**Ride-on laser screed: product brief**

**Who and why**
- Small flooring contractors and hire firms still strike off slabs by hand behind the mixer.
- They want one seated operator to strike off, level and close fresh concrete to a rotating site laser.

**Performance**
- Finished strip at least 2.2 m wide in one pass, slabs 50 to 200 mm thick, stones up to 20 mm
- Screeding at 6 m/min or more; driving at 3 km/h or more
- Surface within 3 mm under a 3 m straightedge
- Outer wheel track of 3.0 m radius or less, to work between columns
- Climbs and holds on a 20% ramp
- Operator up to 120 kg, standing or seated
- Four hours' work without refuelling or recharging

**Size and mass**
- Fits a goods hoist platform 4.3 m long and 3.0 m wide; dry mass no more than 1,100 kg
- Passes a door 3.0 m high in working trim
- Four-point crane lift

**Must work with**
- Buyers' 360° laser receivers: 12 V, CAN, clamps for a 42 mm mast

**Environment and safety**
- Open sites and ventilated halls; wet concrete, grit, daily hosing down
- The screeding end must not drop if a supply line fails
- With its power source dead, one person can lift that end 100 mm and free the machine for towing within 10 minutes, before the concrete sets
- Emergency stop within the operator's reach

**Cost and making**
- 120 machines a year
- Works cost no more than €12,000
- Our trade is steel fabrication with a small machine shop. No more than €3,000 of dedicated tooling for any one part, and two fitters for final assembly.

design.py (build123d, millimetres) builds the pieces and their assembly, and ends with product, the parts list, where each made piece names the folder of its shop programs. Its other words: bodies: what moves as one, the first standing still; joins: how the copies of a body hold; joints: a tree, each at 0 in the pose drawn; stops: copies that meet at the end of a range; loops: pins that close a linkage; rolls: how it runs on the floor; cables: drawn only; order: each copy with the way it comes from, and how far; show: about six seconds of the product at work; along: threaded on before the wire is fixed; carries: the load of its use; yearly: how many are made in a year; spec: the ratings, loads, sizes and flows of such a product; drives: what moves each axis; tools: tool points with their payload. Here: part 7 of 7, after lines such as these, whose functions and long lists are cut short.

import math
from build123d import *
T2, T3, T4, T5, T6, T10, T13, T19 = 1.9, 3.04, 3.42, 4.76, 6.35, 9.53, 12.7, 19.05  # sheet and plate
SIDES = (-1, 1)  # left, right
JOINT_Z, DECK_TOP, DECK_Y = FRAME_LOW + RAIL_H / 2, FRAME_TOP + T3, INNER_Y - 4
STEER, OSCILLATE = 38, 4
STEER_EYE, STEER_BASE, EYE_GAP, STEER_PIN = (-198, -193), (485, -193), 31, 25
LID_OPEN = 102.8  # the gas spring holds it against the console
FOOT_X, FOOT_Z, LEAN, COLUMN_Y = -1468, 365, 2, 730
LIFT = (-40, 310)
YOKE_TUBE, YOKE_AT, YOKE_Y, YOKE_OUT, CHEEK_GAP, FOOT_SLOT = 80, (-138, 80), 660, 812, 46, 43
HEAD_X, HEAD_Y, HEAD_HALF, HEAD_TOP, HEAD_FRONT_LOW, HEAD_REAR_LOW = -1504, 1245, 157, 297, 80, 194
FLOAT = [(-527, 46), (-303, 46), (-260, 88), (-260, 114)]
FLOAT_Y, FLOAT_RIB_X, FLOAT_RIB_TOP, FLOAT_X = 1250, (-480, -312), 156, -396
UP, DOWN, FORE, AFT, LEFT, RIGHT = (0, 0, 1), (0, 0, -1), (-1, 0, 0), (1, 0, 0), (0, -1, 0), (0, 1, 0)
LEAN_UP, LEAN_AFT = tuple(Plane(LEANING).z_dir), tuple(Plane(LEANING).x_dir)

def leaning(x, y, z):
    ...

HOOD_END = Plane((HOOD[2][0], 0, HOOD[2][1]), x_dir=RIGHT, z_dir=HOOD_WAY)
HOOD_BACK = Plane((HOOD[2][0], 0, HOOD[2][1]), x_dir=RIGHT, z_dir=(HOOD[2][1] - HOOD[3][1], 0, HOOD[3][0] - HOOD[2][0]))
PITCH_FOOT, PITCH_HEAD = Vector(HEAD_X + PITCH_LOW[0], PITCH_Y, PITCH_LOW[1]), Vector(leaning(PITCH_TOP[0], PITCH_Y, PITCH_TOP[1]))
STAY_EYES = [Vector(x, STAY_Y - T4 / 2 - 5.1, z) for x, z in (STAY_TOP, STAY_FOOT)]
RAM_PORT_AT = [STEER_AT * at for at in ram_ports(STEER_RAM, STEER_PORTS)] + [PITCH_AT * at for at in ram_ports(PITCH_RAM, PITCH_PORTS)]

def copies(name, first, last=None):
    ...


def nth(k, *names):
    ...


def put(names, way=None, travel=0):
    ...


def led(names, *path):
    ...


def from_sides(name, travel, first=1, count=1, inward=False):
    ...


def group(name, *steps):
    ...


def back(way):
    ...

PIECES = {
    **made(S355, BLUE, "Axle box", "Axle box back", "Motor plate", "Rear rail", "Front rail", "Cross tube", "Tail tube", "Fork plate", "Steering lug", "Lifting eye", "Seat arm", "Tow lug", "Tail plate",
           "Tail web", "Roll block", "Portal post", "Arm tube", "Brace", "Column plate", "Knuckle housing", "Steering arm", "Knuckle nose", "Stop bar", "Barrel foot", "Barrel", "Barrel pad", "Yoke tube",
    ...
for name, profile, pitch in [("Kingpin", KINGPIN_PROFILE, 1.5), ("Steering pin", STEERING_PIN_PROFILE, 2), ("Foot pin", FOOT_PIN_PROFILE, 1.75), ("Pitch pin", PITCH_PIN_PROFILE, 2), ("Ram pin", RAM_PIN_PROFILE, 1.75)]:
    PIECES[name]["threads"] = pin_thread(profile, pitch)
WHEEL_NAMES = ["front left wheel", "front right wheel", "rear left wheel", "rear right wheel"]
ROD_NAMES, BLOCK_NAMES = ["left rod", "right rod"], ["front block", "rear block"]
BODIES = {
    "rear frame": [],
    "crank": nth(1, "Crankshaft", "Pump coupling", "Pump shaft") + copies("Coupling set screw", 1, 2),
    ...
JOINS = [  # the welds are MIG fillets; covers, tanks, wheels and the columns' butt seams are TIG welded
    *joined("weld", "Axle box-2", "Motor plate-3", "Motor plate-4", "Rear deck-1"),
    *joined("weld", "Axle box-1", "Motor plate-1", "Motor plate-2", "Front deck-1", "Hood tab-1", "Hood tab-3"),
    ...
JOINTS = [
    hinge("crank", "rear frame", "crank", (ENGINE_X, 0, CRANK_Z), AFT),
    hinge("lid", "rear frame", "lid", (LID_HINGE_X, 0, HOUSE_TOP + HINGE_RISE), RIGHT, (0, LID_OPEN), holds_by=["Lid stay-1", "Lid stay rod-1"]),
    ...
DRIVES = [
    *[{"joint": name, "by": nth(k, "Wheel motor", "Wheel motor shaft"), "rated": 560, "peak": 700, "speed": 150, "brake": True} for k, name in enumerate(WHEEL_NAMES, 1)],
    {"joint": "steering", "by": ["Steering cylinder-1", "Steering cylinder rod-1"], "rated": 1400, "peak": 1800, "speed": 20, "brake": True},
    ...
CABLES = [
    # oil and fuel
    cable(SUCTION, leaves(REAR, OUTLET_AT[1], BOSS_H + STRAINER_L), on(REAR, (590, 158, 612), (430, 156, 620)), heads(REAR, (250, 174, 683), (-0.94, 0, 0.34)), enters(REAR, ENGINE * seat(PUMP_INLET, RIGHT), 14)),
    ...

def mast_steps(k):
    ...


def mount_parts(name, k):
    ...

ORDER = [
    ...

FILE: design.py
    group("float", put("Float plate-1"), put(copies("Float rib", 1, 2), UP, 30), *from_sides("Float end", 30), put(copies("Float bulkhead", 1, 2) + copies("Pocket wall", 1, 2), UP, 110),
          put("Exciter base-1", UP, 110), put("Float top-1", UP, 30), put(copies("Float bridge", 1, 2), UP, 30),
          put("@exciter", UP, 100), put(copies("Exciter washer", 1, 4), UP, 10), put(copies("Exciter screw", 1, 4), UP, 135), *[put(mount_parts("Isolator", k), UP, 35) for k in range(1, 5)],
          *[led(copies("Mount nut", k, k + 1), (0, 0, -25), (0, s * 80, 0), (0, 0, 80)) for k, s in zip((13, 15), SIDES)]),
    group("head", put("Auger housing-1"), put(copies("Hanger pad", 1, 2), AFT, 40), put(copies("Corner rib", 1, 4), (1, 0, -1), 60), put("Corner plate-1", (1, 0, -1), 60),
          *from_sides("Housing end", 30), put("Stiffener-1", UP, 30), *from_sides("Pivot bracket", 30),
          put(copies("Housing rib", 1, 2), UP, 30), put(copies("Pitch lug", 1, 2), UP, 200), put("@plough", AFT, 30), put(copies("Plough clamp", 1, 4), AFT, 50),
          put(copies("Plough bolt", 1, 8), AFT, 35), put(copies("Plough nut", 1, 8), FORE, 20), put("Scraper-1", DOWN, 90), put(copies("Scraper bolt", 1, 5), FORE, 30),
          put(copies("Scraper washer", 1, 5), AFT, 20), put(copies("Scraper nut", 1, 5), AFT, 20), put("@hanger 1", FORE, 30), put("@hanger 2", FORE, 30),
          put(copies("Hanger washer", 1, 8), FORE, 10), put(copies("Hanger bolt", 1, 8), FORE, 35),
          put("@auger", DOWN, 260), put(copies("Carrier bolt", 1, 4), DOWN, 55), put(copies("Carrier nut", 1, 4), UP, 45),
          put("@auger drive", LEFT, 65), *[led(copies(name, 1, 4), (0, 25, 0), (90, 0, 0), (0, 0, -300)) for name in ("Motor plate washer", "Motor plate bolt")],
          put("Tilt sensor-1", UP, 45), put(copies("Sensor screw", 1, 2), UP, 15), put("@float", DOWN, 40), put(copies("Mount nut", 9, 12), UP, 28),
          put("@yoke", UP, 90), *from_sides("Pitch pin", 55, inward=True), *from_sides("Pitch pin nut", 30),
          led(nth(1, "Pitch cylinder", "Pitch cylinder rod"), (-200, 0, 40)), put(copies("Hose end", 9, 10), RAM_PORT_AT[2].z_axis.direction, 15),
          put(copies("Ram pin", 1, 2), LEFT, 70), put(copies("Ram pin washer", 1, 2), RIGHT, 25), put(copies("Ram pin nut", 1, 2), RIGHT, 25)),
    led("@head", Vector(LEAN_UP) * -75, (-800, 0, 0)),
    put("Slide block-1", back(LEAN_AFT), 20), put("Slide block-2", LEAN_AFT, 20), put(copies("Foot pin", 1, 2), LEAN_AFT, 100), put(copies("Foot pin washer", 1, 2), back(LEAN_AFT), 25), put(copies("Foot pin nut", 1, 2), back(LEAN_AFT), 25),
    *mast_steps(1), *mast_steps(2), put("CAN splitter-1", LEAN_UP, 30), put(copies("Sensor screw", 3, 4), LEAN_UP, 15),
    put(["Seat post-1", "Seat-1"], UP, 120), put("Seat bolt-1", AFT, 75), led("Seat nut-1", (-14, 0, 0), (0, 0, 70), (-100, 0, 0)),
    group("hood", put("Front hood-1"), put("Hood back-1", tuple(HOOD_BACK.z_dir), 40), put("Lid knob-3", HOOD_END.y_dir, 15), put("Lid knob nut-3", -HOOD_END.y_dir, 15)),
    put("@hood", UP, 260), *from_sides("Hood screw", 15, 1, 2),
    group("hose cover", put("Hose cover-1"), *from_sides("Cover cheek", 30)), put("@hose cover", UP, 30), put(copies("Cover screw", 1, 4), UP, 25),
]
LEVEL = {"steering": 0, "oscillation": 0, "head pitch": 0, "lid": 0}

product = {
    "name": "Ride-on laser screed",
    "yearly": 120,
    "pieces": PIECES,
    "bodies": BODIES,
    "joins": JOINS,
    "joints": JOINTS,
    "loops": [
        {"between": ["steering rod", "knuckle"], "at": [*STEER_EYE, JOINT_Z], "axis": UP},
        *[{"between": [name, "right rod"], "at": leaning(s * (CHEEK_GAP + T13) / 2, COLUMN_Y, 0), "axis": LEAN_AFT} for name, s in zip(BLOCK_NAMES, SIDES)],
        {"between": ["pitch rod", "yoke"], "at": PITCH_HEAD, "axis": RIGHT},
        {"between": ["stay rod", "rear frame"], "at": STAY_EYES[1], "axis": RIGHT},
    ],
    "stops": [
        {"joint": "lid", "at": 0, "between": ["Lid-1", "Left panel-1"]},
        {"joint": "lid", "at": LID_OPEN, "between": ["Lid-1", "Console shell-1"]},
        *[{"joint": "oscillation", "at": s * OSCILLATE, "between": ["Stop bar-1", "Tail plate-1"]} for s in SIDES],
        *[{"joint": name, "at": end, "between": nth(k, "Piston", stop)} for k, name in enumerate(("left lift", "right lift"), 1) for end, stop in zip(LIFT, ("Barrel foot", "Gland"))],
    ],
    "drives": DRIVES,
    "tools": [{"on": "Float plate-1", "at": [HEAD_X + FLOAT_X, 0, FLOAT[0][1]], "payload_kg": 40}],  # concrete that clings to the head
    "rolls": {"along": AFT, "wheels": [[name, f"Tyre-{k}"] for k, name in enumerate(WHEEL_NAMES, 1)]},
    "carries": [{"on": ["Seat-1"], "newtons": 1200}, {"on": ["Tread-1"], "newtons": 1200}],
    "cables": CABLES,
    "order": ORDER,
    "show": [
        {"move": {**LEVEL, "left lift": 220, "right lift": 220}, "seconds": 1},
        {"move": {**LEVEL, "roll": -500, "steering": 22, "crank": 720}, "seconds": 1.2},
        {"move": {**LEVEL, "head pitch": 5, "crank": 1440}, "seconds": 0.8},
        {"move": {**LEVEL, "left lift": 10, "right lift": -10}, "seconds": 1},
        {"move": {**LEVEL, "roll": 500, "left lift": -10, "right lift": 10, "auger": 1440, "exciter": 7200, "crank": 7200}, "seconds": 2.5, "steady": True},
    ],
    "spec": {"grams": 880000, "volts": 12},
}
